We need a diesel flatbed carrier on two rubber tracks, driven by radio, for hill farms and plantation contractors. They haul sacks, pipe and timber over ground that swallows a truck, and the driver walks beside the machine. We build each one to order for a single customer, about 60 a year. Nearly everyone wants something moved or added, so changes have to stay cheap.

It carries 2,000 kg on a flat, full-width deck with at least 2 m of clear length, no higher than 700 mm because it's loaded by hand. For the trailer and shed doors keep it under 1,700 kg empty, 3.7 m long, 2.0 m wide and 2.3 m high. Loaded, the average ground pressure stays under 30 kPa, with 100 mm clear between the tracks. It must do 2.5 km/h on the flat, turn on the spot fully loaded on firm ground, climb a 15 degree slope straight up, and stand there with the engine off. One fill of fuel should last six hours of mixed work. It also needs a winch with 60 m of rope that still pulls 4 kN when the drum is full.

Use the 350 x 90 x 54-link harvester track, since every dealer out there stocks it, and 12 V electrics. Guard the fan and belt to ISO 13857, and put a stop button within reach at both ends. It lives in mud and rain. Parts and labour should come in around €11,000. We're a welding and machining shop: there's no money for hard tooling, and our mill takes nothing longer than 2 m.

**Design reasoning**

## What 2,000 kg on this track asks for

I expect about 1,670 kg empty: 640 of bought parts, 470 of chassis and deck, 430 of other made parts and hoses, and 130 of oil, coolant and fuel. That makes 3,670 kg or 36.0 kN loaded. With an 11-tooth sprocket, the 54-link track puts sprocket and idler (54 − 11) × 90 / 2 = 1,935 mm apart, and that length lies on the ground.

- **Ground pressure:** 36.0 kN / (2 × 1.935 × 0.35 m²) = 27 kPa.
- **Turning on the spot:** with friction of 0.7 and a gauge of 1,450, each track needs 0.7 × 36.0 × 1.935 / (4 × 1.45) = 8.4 kN, plus 1.4 kN of rolling drag: 9.8 kN. This sizes the drive.
- **Climbing 15 degrees:** 9.3 kN of weight and 2.8 kN of drag, 12.1 kN for both tracks.
- **On a crest:** one wheel may carry a whole side, 18 kN.

## Where the engine goes, and what drives the tracks

| Question | Chosen | Alternative, and why it loses |
|---|---|---|
| Engine | Across the front of the deck | Under the deck: 640 mm tall on 100 mm of clearance already makes 740, over the 700 limit |
| | | Lengthwise: the power unit is about 1,160 long, so the centre of a 2 m load falls 30 mm behind the idlers |
| Transmission | Gear pump, proportional valves, one motor a track | Steering clutches: one track can't run backwards against the other |
| | | Two variable pumps: less heat, but too dear for €11,000 |
| Final drive | Slow orbital motor, direct | Fast motor and planetary gearbox: a second costly unit for a torque that an orbital motor gives alone |

The load deck is 2,300 mm long. Its middle lies 280 mm ahead of the idlers, so the centre of an evenly spread load stays over the tracks.

Each 1,000 cm³ motor gives 1,870 N m at 14 MPa. On a pitch radius of 157.6 mm that is 11.9 kN, against the 9.8 needed. The 16 MPa relief valve caps it at 2,140 N m, or 13.6 kN. At 46.7 rpm and 990 mm a turn the machine does 2.8 km/h.

The pump has sections of 25, 25 and 8 cm³. At 2,000 rpm, with both tracks at 16 MPa and the winch at 11, the oil takes 26.7 + 2.9 = 29.6 kW. At 90% efficiency that is all of a 33 kW engine.

## Carrying the deck over the tracks

Deck joists lie on two main rails. Posts take the load down to lower rails, and four cross beams, with a plate near each end of the lower rails, pass it out to the track beams. If one cross beam takes a whole side, the moment is 18 kN × 220 mm = 4.0 kN m. Over 25.4 cm³ that is 156 MPa, so the chassis tubes are S355.

A 2 t pallet 800 mm wide, standing on only two joists, bends each with 4.9 kN × 305 mm = 1.5 kN m. At a rivet-nut hole that is about 210 MPa. In S235 a jolt of 0.12 g would use up the margin, so the joists, and the rear tube that bears a pallet at the deck's edge, are S355 too: 355 / 210 = 1.7. That bears a jolt of 0.69 g; heavy pallets should still cover three joists.

## Rollers that live in mud

Each side has four fixed large rollers, a rocking pair of small ones in the middle, and a carrier roller above. Paired wheels straddle the track's guide horns. Every roller runs on two 32206 taper bearings behind triple-lip seals.

An 18 kN wheel load acts 75 mm from the housing's middle, and the bearings' load centres lie about 28.8 mm out. The nearer bearing carries 18 × 103.8 / 57.6 = 32 kN, against a static rating of 57. The 30 mm axle sees 18 kN × 40 mm / 2.65 cm³ = 272 MPa at the cone's outer face, and up to 314 inside the bearing, hence 42CrMo4 heat-treated to a yield of 750.

The tolerances of grooves, axle collar and bearings would leave the end play to chance, so a shim pack under the second cup sets it to 0.05–0.10 mm.

The idler's fork slides in the end of the track beam, pushed by an M24 screw. It has 100 mm of travel, 70 of it forward of the working position to get the track on.

## Winch between the tracks

The winch hangs under the deck's front edge, so it takes no load length. Its 450 N m motor drives the drum directly. The first layer of rope pulls 450 / 0.061 = 7.4 kN and the fifth 450 / 0.093 = 4.8 kN. Five layers of 29 turns hold 70 m.

## Processes for 60 machines a year

| Pieces | Material | Process, and what it asks of the shape |
|---|---|---|
| Chassis tubes | S355 | Sawn; mostly square ends, welded |
| Deck and winch tubes, deck plates | S235; joists and rear tube S355 | Sawn; laser-cut flat |
| Motor plates, lugs, rockers | S355 | Laser-cut; faces and threads machined where needed |
| Roller housings | S355 | Turned; seats bored in one pass after welding |
| Roller axles | 42CrMo4 | Turned and ground |
| 28 wheels, 2 idlers | Ductile iron | Sand cast, 1.5° draft, then turned |
| Sprockets | 42CrMo4 | Sand cast, machined, hardened, bore ground |
| Oil tank; fuel tank | S235, 3 mm; DC01, 1.5 mm | Laser-cut, rolled, welded |
| Valve manifold | Aluminium 6061-T6 | Milled and drilled |

Nothing needs a die or a steel mould, only casting patterns, a spinning former and a spline broach, and a customer's change is usually a new laser file or saw length. Engine, radiator, pump, motors, valves, tracks, bearings and radio are bought.

## Oil, wires and stopping

The oil tank lies between the tracks, with valves and cooler on a shelf ahead of it. Pressure hoses bend at 75 mm radius, and studs on the frame hold their clips.

Two relays in series feed the valve coils and the fuel solenoid. Pressing a button on the front console or under the rear edge drops them. The valves then centre, the spring brakes set and the engine stops.

## Building and servicing it

1. Weld each track frame and bore its housings on the mill. It is 1,783 mm long, and the whole chassis would not fit.
2. Join both frames to the chassis in a jig, add the deck frame, and paint.
3. Fit rollers, idlers, motors and sprockets, then the tracks over slackened idlers.
4. Fit oil tank, valves and winch; lower in the engine with its pump; add exhaust, radiator, controls, battery and fuel tank.
5. Run hoses and wires, then screw down the deck.

A hatch in the deck gives access to the oil filler and return filter.

## Check against the brief

| Target | Verdict |
|---|---|
| 2,000 kg payload | To be tested under a narrow pallet: two joists see about 210 MPa against 355, which leaves a factor of 1.7 for jolts |
| Clear deck 2 m, under 700 high | Met: 2,300 × 1,800, at 625 |
| Under 1,700 kg | To be weighed; about 1,670 estimated, which leaves only 30 for errors. Weight must come out before release: deck plates of 3 mm, if they prove stiff enough, save 33 |
| 3.7 × 2.0 × 2.3 m | Met: 3.31 with the throttle lever pushed forward, 1.80, 2.03 |
| Under 30 kPa average | Met: 27, even at 1,700 kg empty |
| 100 mm clearance | Met: 120, under the winch sill |
| 2.5 km/h | Met: 2.8 |
| Turn on the spot, loaded | Met: 9.8 of 11.9 kN a track |
| Climb 15° | Met: 12.1 of 23.7 kN |
| Stand on 15° | To be tested; each brake must hold 0.73 kN m, which the motor's maker has yet to confirm |
| Six hours' fuel | To be tested; about 40 litres at 5 l/h, half load, is 8 h |
| Winch 4 kN, 60 m | Met: 4.8 kN, 70 m |
| Specified track, 12 V | Met: 350 × 90 × 54 links; starter, valves, fan and radio all on 12 V |
| ISO 13857 at fan and belt | Missed at the gaps round the shaft housings. They can't narrow, since the housings move in them, so collars on the housings must cover them. To be worked out: how collars fasten to the bought engine behind its pulleys, and how the fan's clears the water inlet, 5 mm behind the grille. The slots lie 20 mm from the pulleys at rest, and the engine moves on its rubber mounts. Slots of 8 mm would need all 20; these are 6 mm, need only 10 and leave 10 for that movement. They leave about 0.09 m² open against 0.1 in the fan's cowl, so cooling must be tested |
| Stops at both ends | Met: one 990 mm up, 106 behind the deck's front edge; one 470 up, under its rear edge |
| Mud and rain | To be tested: triple-lip seals on the rollers, IP66 at the control box, IP67 at the stop buttons; valve coils and cooler fan still need a rating |
| 60 a year, no hard tooling, 2 m mill | Met: patterns, a former and a broach only; 1,783 mm on the mill |
| €11,000 | Not costed, and parts and hours must be added up before release; gear pump, direct motors, sawn tube and laser-cut plate serve it |

Weak spots that stay open:

- A full turn on the 15° slope needs 14.2 kN on one track, over the 13.6 at relief pressure. Turn on the flat; a plate on the machine must say so.
- The engine has no reserve with both tracks and the winch at full pressure. The receiver must lock out the winch while the tracks drive.
- The track tensioner has no recoil spring, so a jammed stone loads the frame directly. It needs a spring between screw and yoke, or a frame worked out for that load.

The gravest one: the winch has no fairlead and no limit switch. The driver must watch the rope, and a hand that guides it can be drawn into the drum. It needs a roller fairlead, a mesh guard over the drum that is open only where the rope runs, and a switch that stops the haul before the hook reaches the rollers. Until then a safe haul is missed. The drum's axis lies only 141 mm behind the guide rod, so the rope wanders over almost the drum's whole width there. Still to be worked out are a fairlead that wide, the guard's opening behind it, and how the hook trips the switch.

The model below still has the open gaps round the shaft housings and the bare winch. Both hold up its release.

design.py (build123d, millimetres) builds the pieces and their assembly, and ends with product, the parts list, where each made piece names the folder of its shop programs. Its other words: bodies: what moves as one, the first standing still; joins: how the copies of a body hold; joints: a tree, each at 0 in the pose drawn; stops: copies that meet at the end of a range; couples: gears, screws, belts and cables; followers: pushed along until they touch; rolls: how it runs on the floor; cables: drawn only; order: each copy with the way it comes from, and how far; show: about six seconds of the product at work; along: threaded on before the wire is fixed; carries: the load of its use; yearly: how many are made in a year; spec: the ratings, loads, sizes and flows of such a product; drives: what moves each axis; tools: tool points with their payload. Part 1 of 5:

FILE: design.py
"""Radio-controlled diesel flatbed carrier on two rubber tracks, with hydraulic travel and a winch.

The engine end is the front (+x), the radiator faces the near side (-y), and the ground is z = 0.
"""

import math

from build123d import *


SIDES = (-1, 1)  # near, far

# Rubber track 350 x 90 x 54
GAUGE = 1450
TRACK_W, PITCH, LINKS, TEETH = 350, 90, 54, 11
PITCH_R = TEETH * PITCH / math.tau
TRACK_IN, TRACK_OUT, BAR_H = 149, 177, 30  # radii of the carcass round a wheel; height of the tread bars
LONG_BAR, SHORT_BAR = (346, 290), (210, 160)  # lengths at foot and crown
BAR_FOOT, BAR_CROWN = 36, 12
HORN_Y, HORN_H, HORN_FOOT, HORN_TIP = 28, 24, (40, 20), (22, 12)  # the horns pass 6 clear of the roller housings
POCKET_DEPTH, POCKET_MOUTH, POCKET_FLOOR, SLIT = 21, (52, 34), (36, 32), (36, 5)
FIRST_LINK = 25  # along the cord from the top of the sprocket to the next long bar
WHEELBASE = (LINKS - TEETH) * PITCH / 2
SPROCKET_X, WHEEL_Z = 1305, TRACK_OUT + BAR_H
IDLER_X = SPROCKET_X - WHEELBASE
RUN_LOW, RUN_HIGH = WHEEL_Z - TRACK_IN, WHEEL_Z + TRACK_IN  # inner faces of the lower and upper runs

# Hollow sections: width, height, wall
DECK_TUBE, RAIL_TUBE, POST_TUBE, BRACE_TUBE = (50, 50, 3), (50, 70, 4), (50, 70, 6), (40, 40, 3)
BEAM_TUBE, LOW_TUBE, BEARER_TUBE, BRACKET_TUBE = (80, 60, 6), (50, 80, 6), (100, 50, 4), (50, 50, 4)
CORNER = 1.5  # outer corner radius, in walls
CAP_T = 3

# Rollers
LARGE_D, SMALL_D = 180, 140
BOGIE_X, BOGIE_ARM, BOGIE_Z, BOGIE_SWING = 350, 95, 150, 6
LARGE_XS = [BOGIE_X + step for step in (-605, -345, 345, 605)]
LARGE_Z, SMALL_Z, CARRIER_Z = RUN_LOW + LARGE_D / 2, RUN_LOW + SMALL_D / 2, RUN_HIGH - SMALL_D / 2
# Each roller and idler runs on two taper roller bearings, back to back and packed with grease at assembly
ROLLER_BEARING = (30, 62, 21.25, 20, 17)  # 32206: bore, outside, width over all, of the cone and of the cup
ROLLER_CLIP = (65, 2, 2.15, 5.5)  # DIN 472: groove diameter, thickness, groove width, ring width
ROLLER_SHIM = (50.2, 61.75)  # DIN 988, 50 x 62, whose limits D12 and d12 let it slip into the cup's seat
SUPPORT_T, SHIM_T = 3, 1.5  # on each circlip lies a hard support washer, and on that the shims that set the end play
ROLLER_SEAL = (45, 62, 7)
HOUSING_D, HOUSING_L, HOUSING_FLAT = 80, 86, 39
COLLAR_D, COLLAR_L = 36, 30  # the collar spaces the cones
WHEEL_Y = COLLAR_L / 2 + ROLLER_BEARING[3]  # the wheel's hub bears on the cone here
ROLLER_CUP_Y = WHEEL_Y - ROLLER_BEARING[2]  # the cup on its shims here
ROLLER_CLIP_Y = ROLLER_CUP_Y - SHIM_T - SUPPORT_T  # and the support washer on its circlip here
SPIGOT_L, WHEEL_W, WHEEL_RIM, WHEEL_WEB, WHEEL_HUB, WHEEL_BORE = 10, 60, 8, 10, 56, ROLLER_BEARING[0]
RIBS, RIB_T, RIB_H = 4, 7, 34
AXLE_THREAD, AXLE_THREAD_L, AXLE_WASHER = 24, 36, (25, 44, 4)
NUT_Y = WHEEL_Y + SPIGOT_L + WHEEL_W
AXLE_L = 2 * (NUT_Y + AXLE_WASHER[2] + 30)
TIGHT, SLIDING, LEAD_IN, DRAFT = 0.01, 0.05, 1, 1.5  # bearing seats k5 and M7, each against a shoulder or circlip; slip fits; chamfers; degrees on castings
CUP_TIGHT = 0.04  # seats of the taper bearings' cups, P7

# Track beam and what is welded to it
BEAM_LOW = LARGE_Z + HOUSING_FLAT
BEAM_Z, BEAM_TOP = BEAM_LOW + BEAM_TUBE[1] / 2, BEAM_LOW + BEAM_TUBE[1]
BEAM_X = (-373, 1110)
WEEP_X, WEEP_D = 1080, 8  # lets water out of the beam
NOSE_T, NOSE_OUT, NOSE_IN, NOSE_H = 15, 55, 125, 180
NOSE_LAND = 8  # for the weld round the lower rail's end
MOTOR_PLATE_T, MOTOR_PLATE_Y, MOTOR_PLATE_H = 20, 40, 210  # inboard of the track's middle
GUSSET, PLATE_T, GUSSET_Z = (70, 48), 10, 60
HANGER_W, HANGER_Y = 64, 35
ROCKER_T, ROCKER_NECK, ROCKER_HORN = 20, 22, 52
PIVOT_D, BUSH_D, BUSH_L, BOSS_D, BOSS_L = 20, 23, 25, 40, 59
PIVOT_HEAD, PIVOT_THREAD, PIVOT_THREAD_L, PIVOT_FLOAT = (30, 10), 16, 22, 0.4
GUIDE_XS = [sum(LARGE_XS[:2]) / 2, sum(LARGE_XS[2:]) / 2]  # guide bars between the horns
GUIDE_L, GUIDE_Z, GUIDE_TAB, GUIDE_HAUNCH, GUIDE_BOLT_ZS = 400, (68, LARGE_Z - HOUSING_D / 2), 44, 200, (132, 162)

# Idler and tensioner
IDLER_BEARING, IDLER_CLIP, IDLER_SEAL = (35, 80, 22.75, 21, 18), (83.5, 2.5, 2.65, 7), (45, 80, 8)  # 30307
IDLER_SHIM = (63.25, 79.75)  # DIN 988, 63 x 80
IDLER_HUB, IDLER_HUB_L, IDLER_RIM, IDLER_W, IDLER_WEB = 106, 86, 18, 28, 14
IDLER_HOLES, IDLER_HOLE_D, IDLER_HOLE_R = 6, 44, 92
IDLER_COLLAR, IDLER_SHANK = (44, 26), 25
SLEEVE_Y = IDLER_COLLAR[1] / 2 + IDLER_BEARING[3]
IDLER_CUP_Y = SLEEVE_Y - IDLER_BEARING[2]
IDLER_CLIP_Y = IDLER_CUP_Y - SHIM_T - SUPPORT_T
FORK_GAP, FORK_TIP, FORK_NOSE, FORK_H = 90, 35, 76, 130
IDLER_AXLE_L, IDLER_THREAD_FROM = 178, FORK_GAP / 2 + PLATE_T - 1
TAKE_UP, SLACK_OFF = 30, 70  # the idler's travel to the rear and to the front
YOKE_X, YOKE_T, YOKE_Z = BEAM_X[0] - SLACK_OFF - 8, 15, (142, 310)
SLIDE_BAR, SLIDE_L = (66, 46, 6), 300  # width, height, chamfer; 1 clear of the beam's walls, and of inside corners up to R9
SLIDE_GROOVE = (16, 2.5)  # along both narrow sides, for the tube's weld bead
STOP_X, STOP_D, STOP_THREAD = -345, 12, 10
SCREW_Z, SCREW_D, SCREW_PITCH, SCREW_L = BEAM_TOP + 35, 24, 3, 160
LUG_X, LUG_T, LUG_W, LUG_TOP = BEAM_X[0], 25, 64, 30

# Sprocket, hub and travel motor (orbital, 1000 cm3)
SPROCKET_T, SPROCKET_WEB, SPROCKET_RIM_R, SPROCKET_TIP_R = 24, 16, 124, 168
TOOTH_ROOT, TOOTH_TIP = 42, 22
WINDOWS, WINDOW_R, WINDOW_W, WINDOW_ARC = 4, 97, 34, 42
SPROCKET_BOSS_D, SPROCKET_BOLTS, SPROCKET_PCD = 140, 8, 112
HUB_D, HUB_FLANGE_T, HUB_L = 80, 16, 84
MOTOR_SPIGOT, MOTOR_PCD, MOTOR_SHAFT_L = 160, 200, 82
SPLINES, SPLINE_ROOT, SPLINE_D, SPLINE_W = 8, 46, 54, 9  # ISO 14, 8 x 46 x 54, centred on its root
MOTOR_FLANGE, MOTOR_FLANGE_T, MOTOR_L = 180, 20, 266
END_WASHER = (70, 10)

# Deck and chassis
DECK_L, DECK_W, DECK_TOP, DECK_T = 3000, 1800, 625, 4
FRAME_TOP = DECK_TOP - DECK_T
DECK_Z, FRAME_LOW = FRAME_TOP - DECK_TUBE[1] / 2, FRAME_TOP - DECK_TUBE[1]
END_X, SIDE_Y = (DECK_L - DECK_TUBE[0]) / 2, (DECK_W - DECK_TUBE[0]) / 2
JOIST_PITCH, BAY_JOIST_X = 375, 900
JOIST_XS = [-END_X + JOIST_PITCH * k for k in range(1, 7)]
BAY_X = JOIST_XS[-1] + DECK_TUBE[0] / 2  # the load deck ends here
SEAM_Y, DECK_SCREW, DECK_SCREW_L = 60, 6, 20
RIVET_NUT = (9, 10, 14.5, 6.5)  # M6 with a sunk head: hole, head, length, thread
SEAM_JOIST_XS, HATCH_JOIST_XS = JOIST_XS[2::3], JOIST_XS[3:5]
HATCH_W, HATCH_LAP, HATCH_SCREW_YS, FINGER_HOLE = 380, 12, (SEAM_Y, 330), 25  # over the oil filler and filter
EDGE_SCREW_XS, SEAM_SCREW_XS = [-END_X, *JOIST_XS[::2], JOIST_XS[-1]], [-END_X, *SEAM_JOIST_XS]
STRINGER_Y = -425
RAIL_Y, RAIL_Z, RAIL_LOW = 505, FRAME_LOW - RAIL_TUBE[1] / 2, FRAME_LOW - RAIL_TUBE[1]
TIE_L = 2 * RAIL_Y - RAIL_TUBE[0]
REAR_TIE_X, WINCH_TIE_X = -1375, 1300
POST_XS = (-385, 345, 1075)  # the far side mirrors the near one
LOW_RAIL_TOP, LOW_TIE_Z = BEAM_TOP + LOW_TUBE[1], BEAM_TOP + 15  # the oil tank slides in over the low tie
CROSS_XS, STUD_Y = (-125, 140, 560, 825), 402
BRACE_ANGLE, BRACE_Y, BRACE_Z = 17, 455, 255
BRACE_X = (REAR_TIE_X + RAIL_TUBE[0] / 2, POST_XS[0] - RAIL_TUBE[0] / 2)
BRACE_L = (BRACE_X[1] - BRACE_X[0]) / math.cos(math.radians(BRACE_ANGLE))
BEARER_YS, BEARER_X = (-160, 255), (BAY_JOIST_X - DECK_TUBE[0] / 2, 1490)
BEARER_TOP = FRAME_TOP + BEARER_TUBE[1]
BRACKET_Y, BRACKET_LOW = 210, 120
SILL_TOP = BRACKET_LOW + RAIL_TUBE[1]
STRUT_X = (CROSS_XS[-1] + BEAM_TUBE[0] / 2, END_X - BRACKET_TUBE[0] / 2)
CLEAR = {4: 4.5, 5: 5.5, 6: 6.6, 8: 9, 10: 11, 12: 13.5, 16: 17.5, 24: 25}  # clearance holes
COARSE = {3: 0.5, 4: 0.7, 5: 0.8, 6: 1, 8: 1.25, 10: 1.5, 12: 1.75, 16: 2, 24: 3}  # thread pitches
HEXAGON = {6: (10, 4, 5.2), 8: (13, 5.3, 6.8), 10: (16, 6.4, 8.4), 12: (18, 7.5, 10.8), 16: (24, 10, 14.8), 24: (36, 15, 21.5)}  # flats, head, nut
WASHER = {8: (8.4, 16, 1.6), 16: (17, 30, 3)}  # ISO 7089
WELD_STUD, BEAM_STUD_L, CLIP_STUD_L = (8, 9, 1), 25, 16  # ISO 13918 PT: thread, flange, its height
CLIP_W, CLIP_T, CLIP_LINER, CLIP_EAR, CLIP_HOLE = 25, 1, 1.8, 13, 10.5  # rubber-lined P-clips, whose hole passes over the stud's flange
# Every nut has a nylon insert or is a jam nut, and every screw in a tapped hole goes in with medium thread-locker.
ENGINE_X, MOUNT_SPAN, KEY_HOLE = 1170, 360, 20

# Fuel tank, about 42 litres
FUEL_TANK = (630, 290, 240, 45, 1.5)  # length, width, height, corner radius, sheet
PAD, PAD_SQUEEZE = (40, 190, 8), 3
FUEL_AT = (1165, -635, DECK_TOP + PAD[2] - PAD_SQUEEZE + FUEL_TANK[2] / 2)
TANK_RECESS, RIM_D = 8, 8
FILLER_X, FILLER_D, FILLER_BORE, FILLER_Z, FILLER_THREAD = 50, 50, 40, (32, 76), (48, 2, 18)
FUEL_BOSSES, SMALL_BOSS = [(25, 75), (-190, 0)], (28, 22, 9, 16)  # pick-up and vent; outside, spigot, height, thread
SMALL_BOSS_IN, SMALL_PITCH, SMALL_STEM = 5, 1.5, 14
COPPER_RING = {16: (16.2, 22, 1.5), 36: (36.3, 42, 2), 48: (48.3, 55, 2)}  # DIN 7603, under every fitting of the tanks
DRAIN_X, DRAIN_ANGLE, DRAIN_HOSE_AT, HOSE_GROMMET = 145, 120, (988, -790), (13, 20, DECK_T)
STRAP_XS, STRAP_W, STRAP_T, STRAP_FOOT, STRAP_GAP, STRAP_BOLT = (1050, 1345), 30, 3, 34, 65, 20
LINER_W, LINER_T, LINER_DROP = 90, 1, 85
SPACER, TANK_PLATE_Y = (14, 2.5), -366

# Engine, radiator and exhaust
CRANK_Z, BELT_Y, BELT_W, BELT_H = 920, -290, 13, 8
MOUNT_D, ENGINE_MOUNT_D, MOUNT_H = 50, 70, 50  # on its four hard mounts the engine sways 9 mm a g at the fan, whose tips are 12 clear
FOOT_Z = BEARER_TOP + MOUNT_H - CRANK_Z
CYLINDER_YS = [-125 + 110 * k for k in range(4)]
PULLEYS = [(0, 0, 66), (0, 250, 54), (-205, 150, 34)]  # crank, fan, alternator: x, z, radius under the belt
FAN_R, FAN_Y, FAN_BLADES = 167, (-370, -330), 6
COWL_Y, COWL_R, COWL_T = -322, 180, 3
COWL_BOLTS = [(208, 330), (208, 100), (-128, 417), (-238, 307)]  # from the crank
NOSE_Y, NOSE_DS = -262, (90, 100, 50)  # the fixed noses behind the three pulleys
GUARD_T, GUARD_DEPTH, GUARD_BEND, GUARD_EAR = 3, 60, 40, 28
GUARD_GAP, GUARD_SLOT, GUARD_PITCH, GUARD_RIM, GUARD_WEB_X = 8, 6, 9, 7, -140  # ISO 13857: slots of 6 need 10; they lie 20 from the pulleys at rest, and 70 from the blades
FRONT_GUARD = [(0.5, -105), (100, -105), (184, 60), (184, 326), (77, 433), (0.5, 433)]  # corners of the bands round belt and fan, from the crank
REAR_GUARD = [(-0.5, 433), (-77, 433), (-285, 225), (-285, 95), (-45, -105), (-0.5, -105)]
BELL_D, BELL_BORE, BELL_Y, BELL_PCD = 360, 308, (280, 370), 334
INTAKE, EXHAUST = (180, 390), (-150, 60, 360)  # from the crank: x, z; x, y, z
STAY_BOSS = (-168, 290)
RADIATOR_AT, RADIATOR_W, CORE_Z, CORE_T, RADIATOR_FEET, TUBES = (ENGINE_X, -425, 935), 550, (53, 417), 62, 300, 38
RADIATOR_SIDE, SIDE_HOLES = 22, [(25, 75), (25, 395)]
LEG_W, LEG_T, LEG_FLANGE, LEG_BEND = 50, 6, 70, 8
LEG_H = RADIATOR_AT[2] - MOUNT_H - DECK_TOP
PIPE_D, PIPE_WALL, SILENCER_D, SILENCER_L, DOME_H, DOME_FLAT = 51, 2, 102, 210, 54, 29
INLET_L, FLANGE_HOLES, GASKET_T = 70, 92, 1.5
TAIL_L, TAIL_BEND, TAIL_TURN, TAIL_END = 190, 130, 100, 110  # the tail turns over to the far side, so that no rain falls in
PUMP_SPIGOT, PUMP_BOLTS, PUMP_SHAFT, PUMP_KEY = 101.6, 146, 22.22, (6.35, 13.9)  # SAE B two-bolt; the key's width, and its top from the axis
ADAPTER_T, ADAPTER_SPIGOT = 15, 5
FLYWHEEL_RECESS, COUPLING_PCD, COUPLING_T = (215.9, 5), 200, 8  # SAE J620 size 6.5

# Hydraulics under the deck
OIL_TANK = (660, 760, 230, 30, 3)
OIL_FOOT = (60, 850)
OIL_AT = (-15, 0, BEAM_TOP + PLATE_T + OIL_TANK[2] / 2)
OIL_BOSS, SUCTION_BOSS, OIL_STEM_L = (50, 22, 36, 2), (70, 22, 48, 2), 18  # outside, length, thread, pitch
FRONT_PORTS = [(265, -68, SUCTION_BOSS), (-165, -50, OIL_BOSS)]  # suction, case drains
OIL_WINDOW, LID_RIM, LID_RING_T, LID_GASKET_T, LID_T = ((110, 290), (80, 310)), 30, 15, 1.5, 4  # the opening to clean it by, from the tank's middle
FILTER_AT, FILTER_BOWL, FILTER_BOLTS, FILTER_FLANGE_T, OIL_FILLER_AT = (220, 135), (70, 200), 100, 10, (145, 262)
OIL_BAFFLE, OIL_BAFFLE_Y = (520, 200), 190  # the returning oil runs aft beside it, and forward again to the strainer
BREATHER_X, OIL_PLUG_AT = -60, (15, -100)
SHELF_X, SHELF_W, SHELF_T = (510, 880), 850, 6
SHELF_TOP = BEAM_TOP + SHELF_T
MANIFOLD_X, MANIFOLD, STATIONS = 690, (130, 260, 130), (-85, 0, 85)  # near track, winch, far track
VALVE_BOLTS = [(sx * 27, sy * 23) for sx in SIDES for sy in SIDES]  # ISO 4401 size 05
VALVE_PORTS = {"P": (0, 16.7, 27), "A": (-10.3, 1.6, 65), "B": (10.3, 1.6, 103), "T": (-23.8, -9.5, 85)}  # x, y, height of the cross drilling
GALLERY_D, RETURN_X, RETURN_Y = 11, -33, 42.5
HOSE_END, RETURN_END = (22, 1.5, 14, 27, 60, 11), (33, 2, 18, 41, 75, 22)  # ISO 9974: thread, pitch, stem, flats, length, bore
PORT_DEPTH = 17
MANIFOLD_BOLT_YS = (-42.5, 42.5)
RELIEF_H, VALVE_GRIP = 50, 50
COOLER_AT, COOLER_BOLTS = (680, 342, SHELF_TOP), 120
PRESSURE_HOSE, RETURN_HOSE, SUCTION_HOSE, DRAIN_HOSE = 22, 36, 50, 12  # outside; their bores are 13, 25, 38 and 6
LANE_XS, SUCTION_X = (1232, 1180, 1128), 1082  # where the pump's hoses pass the far rail, in the order of the stations
LOOM_Y, SUCTION_CLIP_X, DRAIN_CLIP_X, DRAIN_CLIP = 355, 720, 840, 25

# Battery on the far side of the engine
BATTERY, BATTERY_AT, CLAMP_SPAN, CLAMP_ROD_L = (330, 172, 220), (920, 690, FRAME_TOP + SHELF_T), 200, 260
BATTERY_POST, POST_CLAMP_D = (130, 50, 17, 18), 28  # x, y, diameter, height

# Winch
WINCH_X, WINCH_Z, CHEEK_Y, CHEEK_T = 1360, 360, 130, 12
DRUM_D, DRUM_WALL, DRUM_L, DRUM_FLANGE, DRUM_FLANGE_T, DRUM_HUB = 114, 10, 234, 230, 10, 70  # the flanges run 3 from the cheeks, and stand 18 over the rope
ROPE_D, ROPE_LAYERS = 8, 5
ROPE_R = DRUM_D / 2 + ROPE_LAYERS * ROPE_D
ROPE_ANCHOR, ROPE_STOP, KEYHOLE = 40, (16, 24), (18, 9, 20)  # from the barrel's end; the swaged stop; the keyhole's eye, slot and centres
GUIDE_ROD, GUIDE_ROD_D = (1501, 355), 40
CHEEK = [(1452, SILL_TOP), (1497, SILL_TOP), (1530, 300), (1534, 388), (1455, 402), (1345, RAIL_LOW), (1262, RAIL_LOW), (1245, 420), (1245, 305), (1400, 205)]
WINCH_SPIGOT, WINCH_BOLTS, WINCH_SHAFT, WINCH_KEY = 82.55, 106.4, 32, (10, 8, 5, 3.3)  # SAE A two-bolt
DRIVE_HUB_L, WINCH_BEARING, BEARING_HUB_L = 56, (25, 52, 15), 24  # 6205
DRUM_SHIM = (25.1, 35, 1)  # DIN 988, chosen to take up the drum's end play
STUB_FLANGE, STUB_PILOT, STUB_PCD = (84, 8), 36, 62

# Hand lever, switch console and control box
LEVER_AT, LEVER_D, LEVER_LEAN, LEVER_LEGS, LEVER_BEND, LEVER_SWING = (1430, 870), 20, 25, (330, 235), 60, 25
LEVER_WALL, EYE_R, EYE_D, CABLE_WIRE = 3, 55, 3, 2
LEVER_START, LEVER_STOP_R, FRICTION_WASHER, DISC_SPRING = 28, 38, (13, 56, 2), (12.2, 25, 1.5, 1.65)
CABLE_LUG, CABLE_LUG_T, CABLE_LUG_DROP = ((-64, -20), (0, 24)), 6, 96
STAND_Y, STAND_T, STAND_TOP = 213, 15, 930  # its near face
STAND = [(1385, BEARER_TOP), (1460, BEARER_TOP), (1460, 680), (1412, 730), (1412, 800), (1478, 812), (1478, STAND_TOP), (1385, STAND_TOP)]
CONSOLE_X, CONSOLE_Y, CONSOLE_FRONT, CONSOLE_SLOPE, CONSOLE_T = (1357, 1432), (STAND_Y + 4, 405), 100, 35, 2
CONSOLE_ARM = (40, 15)  # its height at the stand and at the far cheek
GROMMET_AT, GROMMET = (-11, 112), (9, 14, CONSOLE_T)  # bore, hole, sheet
BUTTON_AT, BUTTON_HOLE = (-38, 62), 22.3  # on the far cheek
TAIL_BUTTON_AT, TAIL_BRACKET = (-1459, 300, 470), (80, 35, 4)  # a second one under the deck's rear edge; its plate's width, foot and thickness
TAIL_LEAD, LEAD_CLIP_XS = 9, (700, -100, -900)
SWITCH_AT, SWITCH_HOLE = (22, 20), 12.2  # up the slope, and from the console's middle
BOX, BOX_WALL, BOX_LID, BOX_AT = (120, 280, 48), 3, 6, (1388, 470, 790)  # width, height, depth; the middle of its back
BOX_BOLTS, GLAND_YS = [(0, -120), (0, 120)], [-98 + 22 * k for k in range(7)]
BOARD, BOARD_AT, BOARD_HOLES, BOARD_POST = (84, 160, 1.6), (10, -41, 17), (74, 150), (-22, 1)
STOP_TERMINAL_Y, RECEIVER_PLUG = 64.5, (21.5, 66)  # on the board
RECEIVER_Y = 80


# ---------------------------------------------------------------- shared features

LOW = (Align.CENTER, Align.CENTER, Align.MIN)
HIGH = (Align.CENTER, Align.CENTER, Align.MAX)
CUT = Mode.SUBTRACT
UP, DOWN, FORE, AFT, NEAR, FAR = (0, 0, 1), (0, 0, -1), (1, 0, 0), (-1, 0, 0), (0, -1, 0), (0, 1, 0)


def polar(radius, angle):
    return radius * math.cos(math.radians(angle)), radius * math.sin(math.radians(angle))


def circle_of(count, diameter, start=0):
    return [polar(diameter / 2, start + 360 * k / count) for k in range(count)]


def rod(start, end, d, mode=Mode.ADD):
    """A cylinder from point to point, in the part that is being built."""
    way = Vector(end) - Vector(start)
    add(Solid.make_cylinder(d / 2, way.length, Plane(start, z_dir=way)), mode=mode)


def block(xs, ys, zs, radius=0, along=None, mode=Mode.ADD):
    """A box between limits, in the part that is being built; all its edges are rounded, or those along one axis."""
    box = Solid.make_box(xs[1] - xs[0], ys[1] - ys[0], zs[1] - zs[0], Plane((xs[0], ys[0], zs[0])))
    add(box.fillet(radius, box.edges().filter_by(along) if along else box.edges()) if radius else box, mode=mode)


def outline(corners, radius=0):
    """A sketch through the corners, all rounded alike."""
    with BuildSketch() as sketch:
        with BuildLine():
            Polyline(*corners, close=True)
        make_face()
        if radius:
            fillet(sketch.vertices(), radius)
    return sketch.sketch


def turned(profile):
    """A piece turned about z from the corners (radius, z) of its half section."""
    with BuildPart() as part:
        revolve(Plane.XZ * outline(profile), Axis.Z)
    return part.part


def both_ends(half):
    """A half section that is given for z > 0, completed by its mirror image."""
    return half + [(r, -z) for r, z in reversed(half)]


def hollow_section(section, length, above=(), below=()):
    """A sawn tube along x, with holes (x, d) in its top and bottom walls."""
    w, h, wall = section
    with BuildPart() as tube:
        with BuildSketch(Plane.YZ):
            RectangleRounded(w, h, CORNER * wall)
            RectangleRounded(w - 2 * wall, h - 2 * wall, (CORNER - 1) * wall, mode=CUT)
        extrude(amount=length / 2, both=True)
        for holes, z in ((above, h), (below, -h)):
            for x, d in holes:
                rod((x, 0, 0), (x, 0, z), d, CUT)
    return tube.part


def round_tube(d, wall, length):
    with BuildPart() as tube:
        Cylinder(d / 2, length, align=LOW)
        Hole(d / 2 - wall)
    return tube.part


def plate(shape, thickness, holes=()):
    """A flat blank on z = 0 with round holes (x, y, d)."""
    with BuildPart() as flat:
        with BuildSketch():
            add(shape)
            for x, y, d in holes:
                with Locations((x, y)):
                    Circle(d / 2, mode=CUT)
        extrude(amount=thickness)
    return flat.part


def panel(xs, ys, radius=2):
    return outline([(xs[0], ys[0]), (xs[1], ys[0]), (xs[1], ys[1]), (xs[0], ys[1])], radius)


def disc(d):
    with BuildSketch() as sketch:
        Circle(d / 2)
    return sketch.sketch


def span(size):
    return -size / 2, size / 2


def middle(limits):
    return (limits[0] + limits[1]) / 2


def extent(limits):
    return limits[1] - limits[0]


def hexagon(flats, z0, z1):
    """A hexagon with chamfered corners about z, in the part that is being built."""
    r, corner = flats / 2, flats / math.sqrt(3)
    edge = (corner - r) * math.tan(math.radians(30))
    with BuildPart(mode=Mode.PRIVATE) as prism:
        with BuildSketch(Plane.XY.offset(z0)):
            RegularPolygon(r, 6, major_radius=False)
        extrude(amount=z1 - z0)
        add(turned([(0, z0), (r - 0.1, z0), (corner + 0.1, z0 + edge), (corner + 0.1, z1 - edge), (r - 0.1, z1), (0, z1)]), mode=Mode.INTERSECT)
    add(prism.part)


# ---------------------------------------------------------------- standard parts

def make_bolt(d, length):
    """ISO 4017."""
    with BuildPart() as bolt:
        Cylinder(d / 2, length, align=HIGH)
        chamfer(bolt.edges().sort_by(Axis.Z)[0], 0.6)
        hexagon(HEXAGON[d][0], 0, HEXAGON[d][1])
    return bolt.part


def make_stud(d, length):
    """Threaded rod."""
    with BuildPart() as stud:
        Cylinder(d / 2, length, align=HIGH)
        chamfer(stud.edges().sort_by(Axis.Z)[0], 0.6)
    return stud.part


def make_nut(d, height=None):
    """ISO 4032, or ISO 4035 with its height."""
    with BuildPart() as nut:
        hexagon(HEXAGON[d][0], 0, height or HEXAGON[d][2])
        Hole(d / 2)
    return nut.part


def make_locknut(d):
    """ISO 7040."""
    flats, _, height = HEXAGON[d]
    with BuildPart() as nut:
        hexagon(flats, 0, height)
        with Locations((0, 0, height)):
            Cone(0.47 * flats, 0.4 * flats, 0.3 * d, align=LOW)
        Hole(d / 2)
    return nut.part


def make_washer(bore, outside, thickness):
    return plate(disc(outside), thickness, [(0, 0, bore)])


def make_cap_screw(d, length, head, key):
    """ISO 4762."""
    with BuildPart() as screw:
        Cylinder(d / 2, length, align=HIGH)
        Cylinder(head / 2, d, align=LOW)
        with BuildSketch(Plane.XY.offset(d)):
            RegularPolygon(key / 2, 6, major_radius=False)
        extrude(amount=-0.55 * d, mode=CUT)
    return screw.part


def make_deck_screw():
    """ISO 7380 M6."""
    with BuildPart() as screw:
        add(turned([(0, -DECK_SCREW_L), (3, -DECK_SCREW_L), (3, 0), (5.25, 0), (5.25, 0.5), (4.2, 2.2), (2.4, 3.3), (0, 3.3)]))
        with BuildSketch(Plane.XY.offset(3.3)):
            RegularPolygon(2, 6, major_radius=False)
        extrude(amount=-2, mode=CUT)
    return screw.part


def make_rivet_nut():
    # The collar that folds behind the wall when it is set is left undrawn
    hole, head, length, tapped_l = RIVET_NUT
    neck, bore = DECK_SCREW / 2 + 0.6, DECK_SCREW / 2
    return turned([(neck, 0), (head / 2, 0), (hole / 2, (hole - head) / 2), (hole / 2, 0.4 - length), (hole / 2 - 0.4, -length), (bore, -length), (bore, tapped_l - length), (neck, tapped_l - length)])


def make_weld_stud(length):
    d, flange, height = WELD_STUD
    return turned([(0, 0), (flange / 2, 0), (flange / 2, height), (d / 2, height), (d / 2, length - 0.6), (d / 2 - 0.6, length), (0, length)])


def clip_axis(d):
    """Where the hose lies in a P-clip, from the screw's hole in the underside."""
    return -d / 2 - CLIP_EAR, 0, d / 2 + CLIP_LINER + CLIP_T


def make_clip(d):
    """A P-clip with its lining, drawn shut, with the hose along y."""
    x, _, z = clip_axis(d)
    with BuildPart() as clip:
        with BuildSketch(Plane.XZ):
            with Locations((x, z)):
                Circle(z)
            add(panel((x, CLIP_W / 2), (0, 2 * CLIP_T), 0))
            with Locations((x, z)):
                Circle(d / 2, mode=CUT)
        extrude(amount=CLIP_W / 2, both=True)
        fillet(clip.edges().filter_by(Axis.Z).group_by(Axis.X)[-1], 0.4 * CLIP_W)
        Hole(CLIP_HOLE / 2)
    return clip.part


def race_radius(bearing):
    return bearing[0] / 2 + 0.16 * (bearing[1] - bearing[0])


def make_inner_ring(bearing):
    bore, _, width = bearing
    r, race = bore / 2, race_radius(bearing)
    return turned([(r, 0.6), (r + 0.6, 0), (race, 0), (race, width), (r + 0.6, width), (r, width - 0.6)])


def make_outer_ring(bearing):
    """The outer ring with its balls and shields, which lie back from the faces."""
    r, outer, w = race_radius(bearing) + 0.05, bearing[1] / 2, bearing[2]
    land = outer - 0.16 * (bearing[1] - bearing[0])
    return turned([(r, 0.6), (land, 0.6), (land, 0), (outer - 0.5, 0), (outer, 0.5), (outer, w - 0.5), (outer - 0.5, w), (land, w), (land, w - 0.6), (r, w - 0.6)])


def raceway(bearing, z):
    """Radius of a taper bearing's outer race, z from the back of its cup."""
    return bearing[0] / 2 + 0.3 * (bearing[1] - bearing[0]) + z * math.tan(math.radians(14))


def make_cup(bearing):
    outer, w = bearing[1] / 2, bearing[4]
    return turned([(raceway(bearing, 0), 0), (outer - 1, 0), (outer, 1), (outer, w), (raceway(bearing, w), w)])


def make_cone(bearing):
    """The inner ring with its rollers and cage, in the frame of its cup."""
    bore, outside, back, width, cup = bearing
    r, rib, front = bore / 2, (bore + outside) / 4, back - width
    rollers = [(raceway(bearing, z) - 0.05, z) for z in (front, cup)]
    return turned([(r, front + 0.6), (r + 0.6, front), *rollers, (rib, cup + 1), (rib, back), (r + 1, back), (r, back - 1)])


def make_circlip(clip):
    """DIN 472, sprung into its groove."""
    groove, thickness, _, width = clip
    with BuildPart() as ring:
        with BuildSketch():
            Circle(groove / 2)
            with Locations((0, -0.2 * width)):
                Circle(groove / 2 - 0.8 * width, mode=CUT)
            with Locations((0, 0.75 * width - groove / 2)):
                with GridLocations(2.6 * width, 0, 2, 1):
                    Circle(0.55 * width)
                    Circle(0.23 * width, mode=CUT)
            Circle(groove / 2, mode=Mode.INTERSECT)
            Rectangle(1.4 * width, groove, align=(Align.CENTER, Align.MAX), mode=CUT)
        extrude(amount=thickness)
    return ring.part


def make_seal(seal):
    """Rotary shaft seal with a dust lip; its air side lies on z = 0."""
    r, h, w = seal[0] / 2, (seal[1] - seal[0]) / 2, seal[2]
    case = [(0.93, 0), (1, 0.1), (1, 0.9), (0.93, 1), (0.75, 1), (0.72, 0.28)]
    lips = [(0.3, 0.28), (0.36, 0.88), (0.23, 0.95), (0, 0.72), (0.2, 0.25), (0, 0.1), (0, 0.04), (0.22, 0)]
    return turned([(r + a * h, b * w) for a, b in case] + [(r + a * w, b * w) for a, b in lips])


# ---------------------------------------------------------------- chassis and deck

# Sawn tubes: section, length and, in the deck frame, the places of the rivet nuts
SIDE_TUBE = (DECK_TUBE, DECK_L - 2 * DECK_TUBE[0], EDGE_SCREW_XS[1:])
END_TUBE = (DECK_TUBE, DECK_W - 2 * CAP_T)
REAR_TUBE = (*END_TUBE, [s * y for s in SIDES for y in (SEAM_Y, SIDE_Y)])
JOIST = (DECK_TUBE, DECK_W - 2 * DECK_TUBE[0])
SEAM_JOIST = (*JOIST, [s * SEAM_Y for s in SIDES])
HATCH_JOIST = (*JOIST, HATCH_SCREW_YS)
STRINGER = (DECK_TUBE, END_X - BAY_JOIST_X - DECK_TUBE[0])
MAIN_RAIL = (RAIL_TUBE, DECK_L - 2 * CAP_T)
RAIL_TIE = (RAIL_TUBE, TIE_L)
LOWER_RAIL = (LOW_TUBE, POST_XS[-1] - POST_XS[0] + POST_TUBE[1])
POST = (POST_TUBE, RAIL_LOW - LOW_RAIL_TOP)
CROSS_BEAM = (BEAM_TUBE, GAUGE - BEAM_TUBE[0])
BEARER = (BEARER_TUBE, extent(BEARER_X), *[[(ENGINE_X + s * MOUNT_SPAN / 2 - middle(BEARER_X), d) for s in SIDES] for d in (CLEAR[10], KEY_HOLE)])
WINCH_POST = (BRACKET_TUBE, RAIL_LOW - BRACKET_LOW)
WINCH_STRUT = (BRACKET_TUBE, extent(STRUT_X))
WINCH_SILL = (RAIL_TUBE, 2 * BRACKET_Y - BRACKET_TUBE[0])


def screwed_tube(section, length, xs):
    """A tube whose top wall has countersunk holes for the deck's rivet nuts."""
    hole, head = RIVET_NUT[:2]
    with BuildPart() as tube:
        add(hollow_section(section, length))
        with Locations(*[(x, 0, section[1] / 2) for x in xs]):
            CounterSinkHole(hole / 2, head / 2, section[1] / 2, 90)
    return tube.part


def make_side_tube():
    return screwed_tube(*SIDE_TUBE)


def make_end_tube():
    return hollow_section(*END_TUBE)


def make_rear_tube():
    return screwed_tube(*REAR_TUBE)


def make_joist():
    return hollow_section(*JOIST)


def make_seam_joist():
    return screwed_tube(*SEAM_JOIST)


def make_hatch_joist():
    return screwed_tube(*HATCH_JOIST)


def make_stringer():
    return hollow_section(*STRINGER)


def make_main_rail():
    return hollow_section(*MAIN_RAIL)


def make_rail_tie():
    return hollow_section(*RAIL_TIE)


def make_lower_rail():
    return hollow_section(*LOWER_RAIL)


def make_post():
    return hollow_section(*POST)


def make_cross_beam():
    return hollow_section(*CROSS_BEAM)


def make_bearer():
    return hollow_section(*BEARER)


def make_winch_post():
    return hollow_section(*WINCH_POST)


def make_winch_strut():
    return hollow_section(*WINCH_STRUT)


def make_winch_sill():
    return hollow_section(*WINCH_SILL)


def make_brace():
    """Its mitred ends stand upright between two ties."""
    with BuildPart() as brace:
        add(hollow_section(BRACE_TUBE, BRACE_L + 2 * BRACE_TUBE[1]))
        with Locations(Rot(0, -BRACE_ANGLE, 0)):
            Box(extent(BRACE_X), 2 * BRACE_TUBE[0], BRACE_L, mode=Mode.INTERSECT)
    return brace.part


def end_cap(section):
    return plate(panel(span(section[0]), span(section[1]), CORNER * section[2]), CAP_T)


def make_tube_cap():
    return end_cap(DECK_TUBE)


def make_rail_cap():
    return end_cap(RAIL_TUBE)


def make_lower_cap():
    return end_cap(LOW_TUBE)


DECK_MID_X = middle((-DECK_L / 2, BAY_X))
DECK_SCREWS = [(x - DECK_MID_X, SIDE_Y) for x in EDGE_SCREW_XS] + [(x - DECK_MID_X, SEAM_Y) for x in SEAM_SCREW_XS]


HATCH_X = (HATCH_JOIST_XS[0] - HATCH_LAP, HATCH_JOIST_XS[1] + HATCH_LAP)
HATCH_SCREWS = [(x, y) for x in HATCH_JOIST_XS for y in HATCH_SCREW_YS]


def deck_half():
    """One half of the load deck; the two meet on the centre line."""
    return panel(span(BAY_X + DECK_L / 2), (0.5, DECK_W / 2))


def make_deck_plate():
    return plate(deck_half(), DECK_T, [(x, y, DECK_SCREW + 1.5) for x, y in DECK_SCREWS])


def make_far_deck_plate():
    notch = panel((HATCH_X[0] - 1 - DECK_MID_X, HATCH_X[1] + 1 - DECK_MID_X), span(2 * HATCH_W + 2), 6)
    return plate(deck_half() - notch, DECK_T, [(x, y, DECK_SCREW + 1.5) for x, y in DECK_SCREWS])


def make_hatch():
    # Flush with the deck, on two joists
    return plate(panel(HATCH_X, (0.5, HATCH_W), 5), DECK_T, [(x, y, DECK_SCREW + 1.5) for x, y in HATCH_SCREWS] + [(middle(HATCH_X), SEAM_Y / 2, FINGER_HOLE)])


# ---------------------------------------------------------------- track frames

def make_track_beam():
    with BuildPart() as beam:
        add(hollow_section(BEAM_TUBE, extent(BEAM_X), below=[(WEEP_X - middle(BEAM_X), WEEP_D)]))
        x = STOP_X - middle(BEAM_X)
        rod((x, -BEAM_TUBE[0], 0), (x, BEAM_TUBE[0], 0), CLEAR[STOP_D], CUT)
    return beam.part


def make_nose_plate():
    # Its arm closes the lower rail's front end, and carries the sprocket's load straight up to the front post
    rail, wide, half = GAUGE / 2 - RAIL_Y, LOW_TUBE[0] / 2 + NOSE_LAND, NOSE_H / 2
    foot, top = BEAM_TOP - NOSE_LAND - WHEEL_Z, LOW_RAIL_TOP - WHEEL_Z
    arm = [(rail + wide, foot), (rail + wide, top), (rail - wide, top)]
    return plate(outline([(-NOSE_OUT, -half), (NOSE_IN, -half), *arm, (NOSE_IN, half), (-NOSE_OUT, half)], 8), NOSE_T)


MOTOR_BOLTS = circle_of(4, MOTOR_PCD, 45)


def make_motor_plate():
    # Four-bolt motor face: spigot 160, M16 on a 200 circle
    root, half = BEAM_X[1] + NOSE_T - SPROCKET_X, MOTOR_PLATE_H / 2
    with BuildSketch() as shape:
        Polygon((root, 10 - NOSE_H / 2), (-half, -half), (half, -half), (half, half), (-half, half), (root, NOSE_H / 2 - 10), align=None)
        fillet(shape.vertices().group_by(Axis.X)[-1], 35)
    return plate(shape.sketch, MOTOR_PLATE_T, [(0, 0, MOTOR_SPIGOT)] + [(x, y, 16) for x, y in MOTOR_BOLTS])


def make_gusset():
    long, short = GUSSET
    return plate(outline([(8, 0), (long, 0), (long, 8), (8, short), (0, short), (0, 8)]), PLATE_T)


def clip_flanks(clip, face):
    """Flanks of the groove for a circlip whose outer face lies here. The bearing's thrust holds it on the inner one."""
    return face - clip[1], face - clip[1] + clip[2]


def clip_groove(bore, clip, face):
    """Corners of the circlip groove behind a bearing's cup, from the middle of the bore outward."""
    inner, outer = clip_flanks(clip, face)
    return [(bore / 2, inner), (clip[0] / 2, inner), (clip[0] / 2, outer), (bore / 2, outer)]


def make_roller_housing():
    # Bored once it is welded to its beam or rocker; the flat lies against the beam
    bore, outer, end = ROLLER_BEARING[1] - CUP_TIGHT, HOUSING_D / 2, HOUSING_L / 2
    with BuildPart() as housing:
        add(turned(both_ends(clip_groove(bore, ROLLER_CLIP, ROLLER_CLIP_Y) + [(bore / 2, end - LEAD_IN), (bore / 2 + LEAD_IN, end), (outer - 0.5, end), (outer, end - 0.5)])))
        block(span(HOUSING_D), (HOUSING_FLAT, HOUSING_D), span(2 * HOUSING_L), mode=CUT)
    return housing.part


def threaded_end(shank, thread, start, end):
    """Corners of an axle's end: the shank stops, and the thread runs to a chamfer."""
    return [(shank / 2, start - (shank - thread) / 2), (thread / 2, start), (thread / 2, end - 2), (thread / 2 - 2, end), (0, end)]


ROLLER_AXLE_END = [(COLLAR_D / 2, COLLAR_L / 2), ((ROLLER_BEARING[0] + TIGHT) / 2, COLLAR_L / 2), ((ROLLER_BEARING[0] + TIGHT) / 2, WHEEL_Y - 1.5),
                   ((WHEEL_BORE - SLIDING) / 2, WHEEL_Y - 0.5), *threaded_end(WHEEL_BORE - SLIDING, AXLE_THREAD, AXLE_L / 2 - AXLE_THREAD_L - 5, AXLE_L / 2)]


def make_roller_axle():
    # Each nut clamps a wheel and a cone against the collar. On a crest one wheel may bear a whole side, 17 kN: that is 31 kN on its bearing,
    # which is rated for 57 at rest, and 255 MPa in the axle, whose bar is heat-treated to a yield of 750
    return turned(both_ends(ROLLER_AXLE_END))


def wheel_dish(d):
    """Section of the hollow in a wheel, drafted from its web."""
    floor, top = SPIGOT_L + WHEEL_WEB, SPIGOT_L + WHEEL_W + 10
    lean = (top - floor) * math.tan(math.radians(DRAFT))
    with BuildSketch() as dish:
        Polygon((WHEEL_HUB / 2, floor), (d / 2 - WHEEL_RIM, floor), (d / 2 - WHEEL_RIM + lean, top), (WHEEL_HUB / 2 - lean, top), align=None)
        fillet(dish.vertices().group_by(Axis.Y)[0], 4)
    return dish.sketch


def wheel_hollow(d):
    """The hollow of a dished wheel, less the ribs that join hub and rim."""
    floor = SPIGOT_L + WHEEL_WEB
    with BuildPart() as hollow:
        revolve(Plane.XZ * wheel_dish(d), Axis.Z)
        with BuildSketch(Plane.XY.offset(floor - 1)):
            with PolarLocations(d / 4, RIBS):
                Rectangle(d / 2 - WHEEL_RIM, RIB_T)
        extrude(amount=RIB_H, taper=DRAFT, mode=CUT)
        fillet([e for e in hollow.edges().filter_by(GeomType.LINE) if abs(e.center().Z - floor) < 0.01], 2.5)
    return hollow.part


def road_wheel(d):
    """A dished, ribbed casting. Its spigot carries the seal's lip and bears on the cone."""
    bore, spigot, top, r = WHEEL_BORE / 2, ROLLER_SEAL[0] / 2, SPIGOT_L + WHEEL_W, d / 2
    with BuildPart() as wheel:
        add(turned([(bore, LEAD_IN), (bore + LEAD_IN, 0), (spigot - LEAD_IN, 0), (spigot, 2 * LEAD_IN), (spigot, SPIGOT_L), (r - 2, SPIGOT_L), (r, SPIGOT_L + 2),
                    (r, top - 2), (r - 2, top), (bore, top)]))
        add(wheel_hollow(d), mode=CUT)
    return wheel.part


def make_large_wheel():
    return road_wheel(LARGE_D)


def make_small_wheel():
    return road_wheel(SMALL_D)


def make_bogie_hanger():
    with BuildSketch() as shape:
        Polygon((-HANGER_W / 2, BEAM_LOW - BOGIE_Z), (-24, -24), (24, -24), (HANGER_W / 2, BEAM_LOW - BOGIE_Z), align=None)
        fillet(shape.vertices().group_by(Axis.Y)[0], 20)
    return plate(shape.sketch, PLATE_T, [(0, 0, PIVOT_D)])


def make_rocker():
    # Carries two roller housings in its hollow ends. A horn meets the beam at each end of its swing
    drop, swing = SMALL_Z - BOGIE_Z, math.radians(BOGIE_SWING)
    horn = (BEAM_LOW - BOGIE_Z - ROCKER_HORN * math.sin(swing)) / math.cos(swing)
    half = [(ROCKER_NECK, horn + 3), (ROCKER_HORN, horn), (BOGIE_ARM - 18, drop + HOUSING_D / 2 + 2), (BOGIE_ARM - 18, drop - 25), (ROCKER_NECK, drop - 25)]
    with BuildSketch() as shape:
        add(outline(half + [(-x, y) for x, y in reversed(half)]))
        with Locations(*[(s * BOGIE_ARM, drop) for s in SIDES]):
            Circle(HOUSING_D / 2, mode=CUT)
    return plate(shape.sketch, ROCKER_T, [(0, 0, BOSS_D + 0.3)])


def make_pivot_boss():
    return turned(both_ends([(BUSH_D / 2, BOSS_L / 2 - 0.5), (BUSH_D / 2 + 0.5, BOSS_L / 2), (BOSS_D / 2 - LEAD_IN, BOSS_L / 2), (BOSS_D / 2, BOSS_L / 2 - LEAD_IN)]))


def make_pivot_bush():
    return round_tube(BUSH_D, (BUSH_D - PIVOT_D) / 2, BUSH_L)


PIVOT_GRIP = 2 * HANGER_Y + PLATE_T
PIVOT_SHOULDER = -PIVOT_GRIP - PIVOT_FLOAT
PIVOT_NUT = PIVOT_SHOULDER - WASHER[PIVOT_THREAD][2]
PIVOT_TIP = PIVOT_NUT - PIVOT_THREAD_L
PIVOT_SHANK = [((PIVOT_D - SLIDING) / 2, 0), ((PIVOT_D - SLIDING) / 2, PIVOT_SHOULDER + 0.3), ((PIVOT_D - SLIDING) / 2 - 0.3, PIVOT_SHOULDER), (PIVOT_THREAD / 2, PIVOT_SHOULDER),
               (PIVOT_THREAD / 2, PIVOT_TIP + 1.5), (PIVOT_THREAD / 2 - 1.5, PIVOT_TIP)]


def make_pivot_pin():
    """The nut draws its washer against the shoulder, so the hangers can't pinch the bogie."""
    with BuildPart() as pin:
        add(turned([(0, 0), *PIVOT_SHANK, (0, PIVOT_TIP)]))
        with BuildSketch():
            RegularPolygon(PIVOT_HEAD[0] / 2, 6, major_radius=False)
        extrude(amount=PIVOT_HEAD[1])
    return pin.part


def make_guide_lug():
    return plate(panel(span(GUIDE_TAB), (GUIDE_BOLT_ZS[0] - 20, BEAM_LOW)), NOSE_T, [(0, z, 12) for z in GUIDE_BOLT_ZS])


def make_guide_bar():
    # A skid between the horns, which keeps the track on in a turn. It is bolted with its back against both roller housings, which bear it over an obstacle
    low, high = GUIDE_Z
    half = [(GUIDE_TAB / 2, BEAM_LOW - 8), (GUIDE_TAB / 2, high + 22), (GUIDE_HAUNCH / 2, high), (GUIDE_L / 2, high), (GUIDE_L / 2, high - 12), (GUIDE_L / 2 - 50, low)]
    return plate(outline(half + [(-x, z) for x, z in reversed(half)], 5), PLATE_T, [(0, z, CLEAR[12]) for z in GUIDE_BOLT_ZS])

# ---------------------------------------------------------------- idler and tensioner

def webbed_section(hub_r, hub_half, web_half, rim_r, rim_half, outer_r):
    """Half section of a symmetric cast wheel: hub, web and rim, drafted from the middle and filleted."""
    lean = math.tan(math.radians(DRAFT))
    half = [(0, hub_half), (hub_r - lean * hub_half, hub_half), (hub_r - lean * web_half, web_half), (rim_r, web_half), (rim_r + rim_half - web_half, rim_half), (outer_r, rim_half)]
    with BuildSketch() as section:
        add(outline(both_ends(half)))
        fillet([v for v in section.vertices() if abs(abs(v.Y) - web_half) < 0.01], 3)
    return section.sketch


IDLER_SECTION = (IDLER_HUB / 2, IDLER_HUB_L / 2, IDLER_WEB / 2, TRACK_IN - IDLER_RIM - 7, IDLER_W / 2, TRACK_IN)


def make_idler():
    bore, end = IDLER_BEARING[1] - CUP_TIGHT, IDLER_HUB_L / 2
    with BuildPart() as idler:
        revolve(Plane.XZ * webbed_section(*IDLER_SECTION), Axis.Z)
        add(turned(both_ends([(0, end), (bore / 2 + LEAD_IN, end), (bore / 2, end - LEAD_IN), *reversed(clip_groove(bore, IDLER_CLIP, IDLER_CLIP_Y))])), mode=CUT)
        with PolarLocations(IDLER_HOLE_R, IDLER_HOLES):
            Hole(IDLER_HOLE_D / 2)
    return idler.part


IDLER_AXLE_END = [(IDLER_COLLAR[0] / 2, IDLER_COLLAR[1] / 2), ((IDLER_BEARING[0] + TIGHT) / 2, IDLER_COLLAR[1] / 2), ((IDLER_BEARING[0] + TIGHT) / 2, SLEEVE_Y - 1.5),
                  (IDLER_BEARING[0] / 2 - LEAD_IN, SLEEVE_Y - 0.5), ((IDLER_SHANK - SLIDING) / 2, SLEEVE_Y - 0.5),
                  *threaded_end(IDLER_SHANK - SLIDING, AXLE_THREAD, IDLER_THREAD_FROM - 4.5, IDLER_AXLE_L / 2)]


def make_idler_axle():
    # A laden skid turn tilts the idler with 1 kN m: 24 kN on a bearing that is rated for 73 at rest
    return turned(both_ends(IDLER_AXLE_END))


def make_seal_sleeve():
    # Between a cone and the fork; the seal's lips run on it
    bore, outer, length = IDLER_SHANK / 2, IDLER_SEAL[0] / 2, FORK_GAP / 2 - SLEEVE_Y
    return turned([(bore, 0), (outer - 0.5, 0), (outer, 0.5), (outer, length - 0.5), (outer - 0.5, length), (bore + 0.5, length), (bore, length - 0.5)])


def make_fork_plate():
    """The track's pull seats the axle in the end of the open slot."""
    root = YOKE_X - IDLER_X
    with BuildSketch() as shape:
        add(outline([(-FORK_TIP, -FORK_NOSE / 2), (root - 50, -FORK_H / 2), (root, -FORK_H / 2), (root, FORK_H / 2), (root - 50, FORK_H / 2), (-FORK_TIP, FORK_NOSE / 2)], 4))
        SlotCenterPoint((-FORK_TIP, 0), (0, 0), IDLER_SHANK + 0.3, mode=CUT)
    return plate(shape.sketch, PLATE_T)


def make_yoke():
    return plate(panel(span(FORK_GAP), YOKE_Z, 3), YOKE_T)


SLOT_XS = [STOP_X - YOKE_X - SLIDE_L / 2 + end for end in (-SLACK_OFF, TAKE_UP)]


def make_slide():
    # Solid bar that runs in the track beam; the stop bolt in its slot ends the travel
    w, h, corner = SLIDE_BAR
    with BuildPart() as slide:
        Box(SLIDE_L, w, h)
        chamfer(slide.edges().filter_by(Axis.X), corner)
        with GridLocations(0, w, 1, 2):
            Box(SLIDE_L, 2 * SLIDE_GROOVE[1], SLIDE_GROOVE[0], mode=CUT)
        with BuildSketch(Plane.XZ):
            with Locations((middle(SLOT_XS), 0)):
                SlotOverall(extent(SLOT_XS) + STOP_D, STOP_D + 1)
        extrude(amount=w, both=True, mode=CUT)
    return slide.part


STOP_TIP = -BEAM_TUBE[0] - 16


def make_stop_bolt():
    """ISO 7379. Its nut seats on the shoulder, and leaves the beam's walls unsqueezed."""
    with BuildPart() as bolt:
        rod((0, 0, 0), (0, 0, 9), 18)
        rod((0, 0, 0), (0, 0, -BEAM_TUBE[0]), STOP_D)
        rod((0, 0, 0), (0, 0, STOP_TIP), STOP_THREAD)
        with BuildSketch(Plane.XY.offset(9)):
            RegularPolygon(3, 6, major_radius=False)
        extrude(amount=-5, mode=CUT)
    return bolt.part


def make_screw_lug():
    # It reaches inboard to the lower rail, and carries the rear post's load straight down to the beam's end
    reach, foot = GAUGE / 2 - RAIL_Y - LOW_TUBE[0] / 2, BEAM_TOP - SCREW_Z
    with BuildSketch() as shape:
        Polygon((-LUG_W / 2, foot), (reach, foot), (reach, LOW_RAIL_TOP - SCREW_Z), (LUG_W, LUG_TOP), (-LUG_W / 2, LUG_TOP), align=None)
        fillet(shape.vertices().sort_by_distance((-LUG_W / 2, LUG_TOP))[0], 20)
    return plate(shape.sketch, LUG_T, [(0, 0, SCREW_D)])


# ---------------------------------------------------------------- track drive

TOOTH_ANGLE = 90 - math.degrees((FIRST_LINK + PITCH / 2) / PITCH_R)  # the first tooth stands in a pocket
SPROCKET_HOLES = circle_of(SPROCKET_BOLTS, SPROCKET_PCD, 22.5)
SPROCKET_SECTION = (SPROCKET_BOSS_D / 2, SPROCKET_T / 2, SPROCKET_WEB / 2, SPROCKET_RIM_R, SPROCKET_T / 2, SPROCKET_TIP_R + 5)


def sprocket_outline():
    """The teeth, and the windows between the spokes."""
    root = math.sqrt(TRACK_IN ** 2 - (TOOTH_ROOT / 2) ** 2) - 1
    with BuildSketch() as shape:
        Circle(TRACK_IN)
        with PolarLocations(0, TEETH):
            Polygon((root, -TOOTH_ROOT / 2), (SPROCKET_TIP_R, -TOOTH_TIP / 2), (SPROCKET_TIP_R, TOOTH_TIP / 2), (root, TOOTH_ROOT / 2), align=None)
        fillet([v for v in shape.vertices() if math.hypot(v.X, v.Y) > SPROCKET_TIP_R - 1], 5)
        for k in range(WINDOWS):
            SlotArc(Edge.make_circle(WINDOW_R, start_angle=360 * k / WINDOWS, end_angle=360 * k / WINDOWS + WINDOW_ARC), WINDOW_W, mode=CUT)
    return shape.sketch


def make_sprocket():
    # Cast steel, hardened and tempered to 36 HRC; the bore is ground after that
    with BuildPart() as sprocket:
        revolve(Plane.XZ * webbed_section(*SPROCKET_SECTION), Axis.Z)
        extrude(sprocket_outline(), SPROCKET_T, both=True, mode=Mode.INTERSECT)
        Hole(HUB_D / 2)
        with Locations(*SPROCKET_HOLES):
            Hole(CLEAR[12] / 2)
    return sprocket.part


HUB_Z = (-MOTOR_PLATE_Y, HUB_L - MOTOR_PLATE_Y)  # outward from the track's middle
HUB_FLANGE_Z = (-SPROCKET_T / 2 - HUB_FLANGE_T, -SPROCKET_T / 2)


def spline_outline(tip, width):
    """Corners of a straight-sided spline, whose teeth end so far from the axis."""
    root = math.sqrt(SPLINE_ROOT ** 2 - width ** 2) / 2 - 1
    tooth = [Vector(root, -width / 2), Vector(tip, -width / 2), Vector(tip, width / 2), Vector(root, width / 2)]
    return [tuple(corner.rotate(Axis.Z, 360 * k / SPLINES))[:2] for k in range(SPLINES) for corner in tooth]


HUB_SPLINE = spline_outline((SPLINE_D + 0.4) / 2, SPLINE_W)


def make_sprocket_hub():
    """Splined to the motor's shaft, whose peak torque presses the flanks with 55 MPa. The sprocket is centred on its spigot."""
    bore, spigot, flange = (SPLINE_ROOT + SLIDING) / 2, (HUB_D - SLIDING) / 2, SPROCKET_BOSS_D / 2
    with BuildPart() as hub:
        add(turned([(bore, HUB_Z[0] + LEAD_IN), (bore + LEAD_IN, HUB_Z[0]), (HUB_D / 2, HUB_Z[0]), (HUB_D / 2, HUB_FLANGE_Z[0]), (flange, HUB_FLANGE_Z[0]), (flange, HUB_FLANGE_Z[1]),
                    (spigot, HUB_FLANGE_Z[1]), (spigot, HUB_Z[1] - LEAD_IN), (spigot - LEAD_IN, HUB_Z[1]), (bore, HUB_Z[1])]))
        extrude(outline(HUB_SPLINE), HUB_L, both=True, mode=CUT)
        with Locations(*SPROCKET_HOLES):
            Hole(6)
    return hub.part


def make_end_washer():
    return make_washer(CLEAR[16], *END_WASHER)


def link_place(along):
    """A place on the cord of the track: x runs with the track, z points outward; the origin is the sprocket's centre."""
    wrap = math.pi * PITCH_R
    turns, along = divmod(along % (LINKS * PITCH), wrap + WHEELBASE)
    angle = math.degrees(min(along, wrap) / PITCH_R) + 180 * turns
    return Pos(-WHEELBASE * turns, 0, 0) * Rot(0, angle, 0) * Pos(max(along - wrap, 0), 0, 0)


def frustum(foot, tip, z0, z1):
    with BuildPart() as solid:
        for size, z in ((foot, z0), (tip, z1)):
            with BuildSketch(Plane.XY.offset(z)):
                Rectangle(*size)
        loft(ruled=True)
    return solid.part


def make_track():
    """Long and short bars in turn outside; inside, two horns on each steel core and a pocket between cores."""
    bars = [frustum((BAR_FOOT, foot), (BAR_CROWN, crown), TRACK_OUT - 2, TRACK_OUT + BAR_H) for foot, crown in (LONG_BAR, SHORT_BAR)]
    horn = frustum(HORN_FOOT, HORN_TIP, TRACK_IN + 1, TRACK_IN - HORN_H)
    with BuildPart() as pocket:
        add(frustum(POCKET_MOUTH, POCKET_FLOOR, TRACK_IN - 4, TRACK_IN + POCKET_DEPTH))
        block(span(SLIT[0] - 4), span(SLIT[1]), (TRACK_IN, TRACK_OUT + 1))
    cores = [link_place(FIRST_LINK + PITCH * k) for k in range(LINKS)]
    with BuildPart() as track:
        with BuildSketch(Plane.XZ):
            with Locations((-WHEELBASE / 2, 0)):
                SlotCenterToCenter(WHEELBASE, 2 * TRACK_OUT)
                SlotCenterToCenter(WHEELBASE, 2 * TRACK_IN, mode=CUT)
        extrude(amount=TRACK_W / 2, both=True)
        add([link_place(FIRST_LINK + PITCH * (k + 0.5)) * pocket.part for k in range(LINKS)], mode=CUT)
        add([core * bars[k % 2] for k, core in enumerate(cores)] + [core * Pos(0, s * HORN_Y, 0) * horn for core in cores for s in SIDES])
    return track.part


MOTOR_PORTS = [(25, 98, -206), (25, 98, -246)]  # ahead of the shaft, above it, behind the flange
MOTOR_DRAIN = (-88, 0, -241)
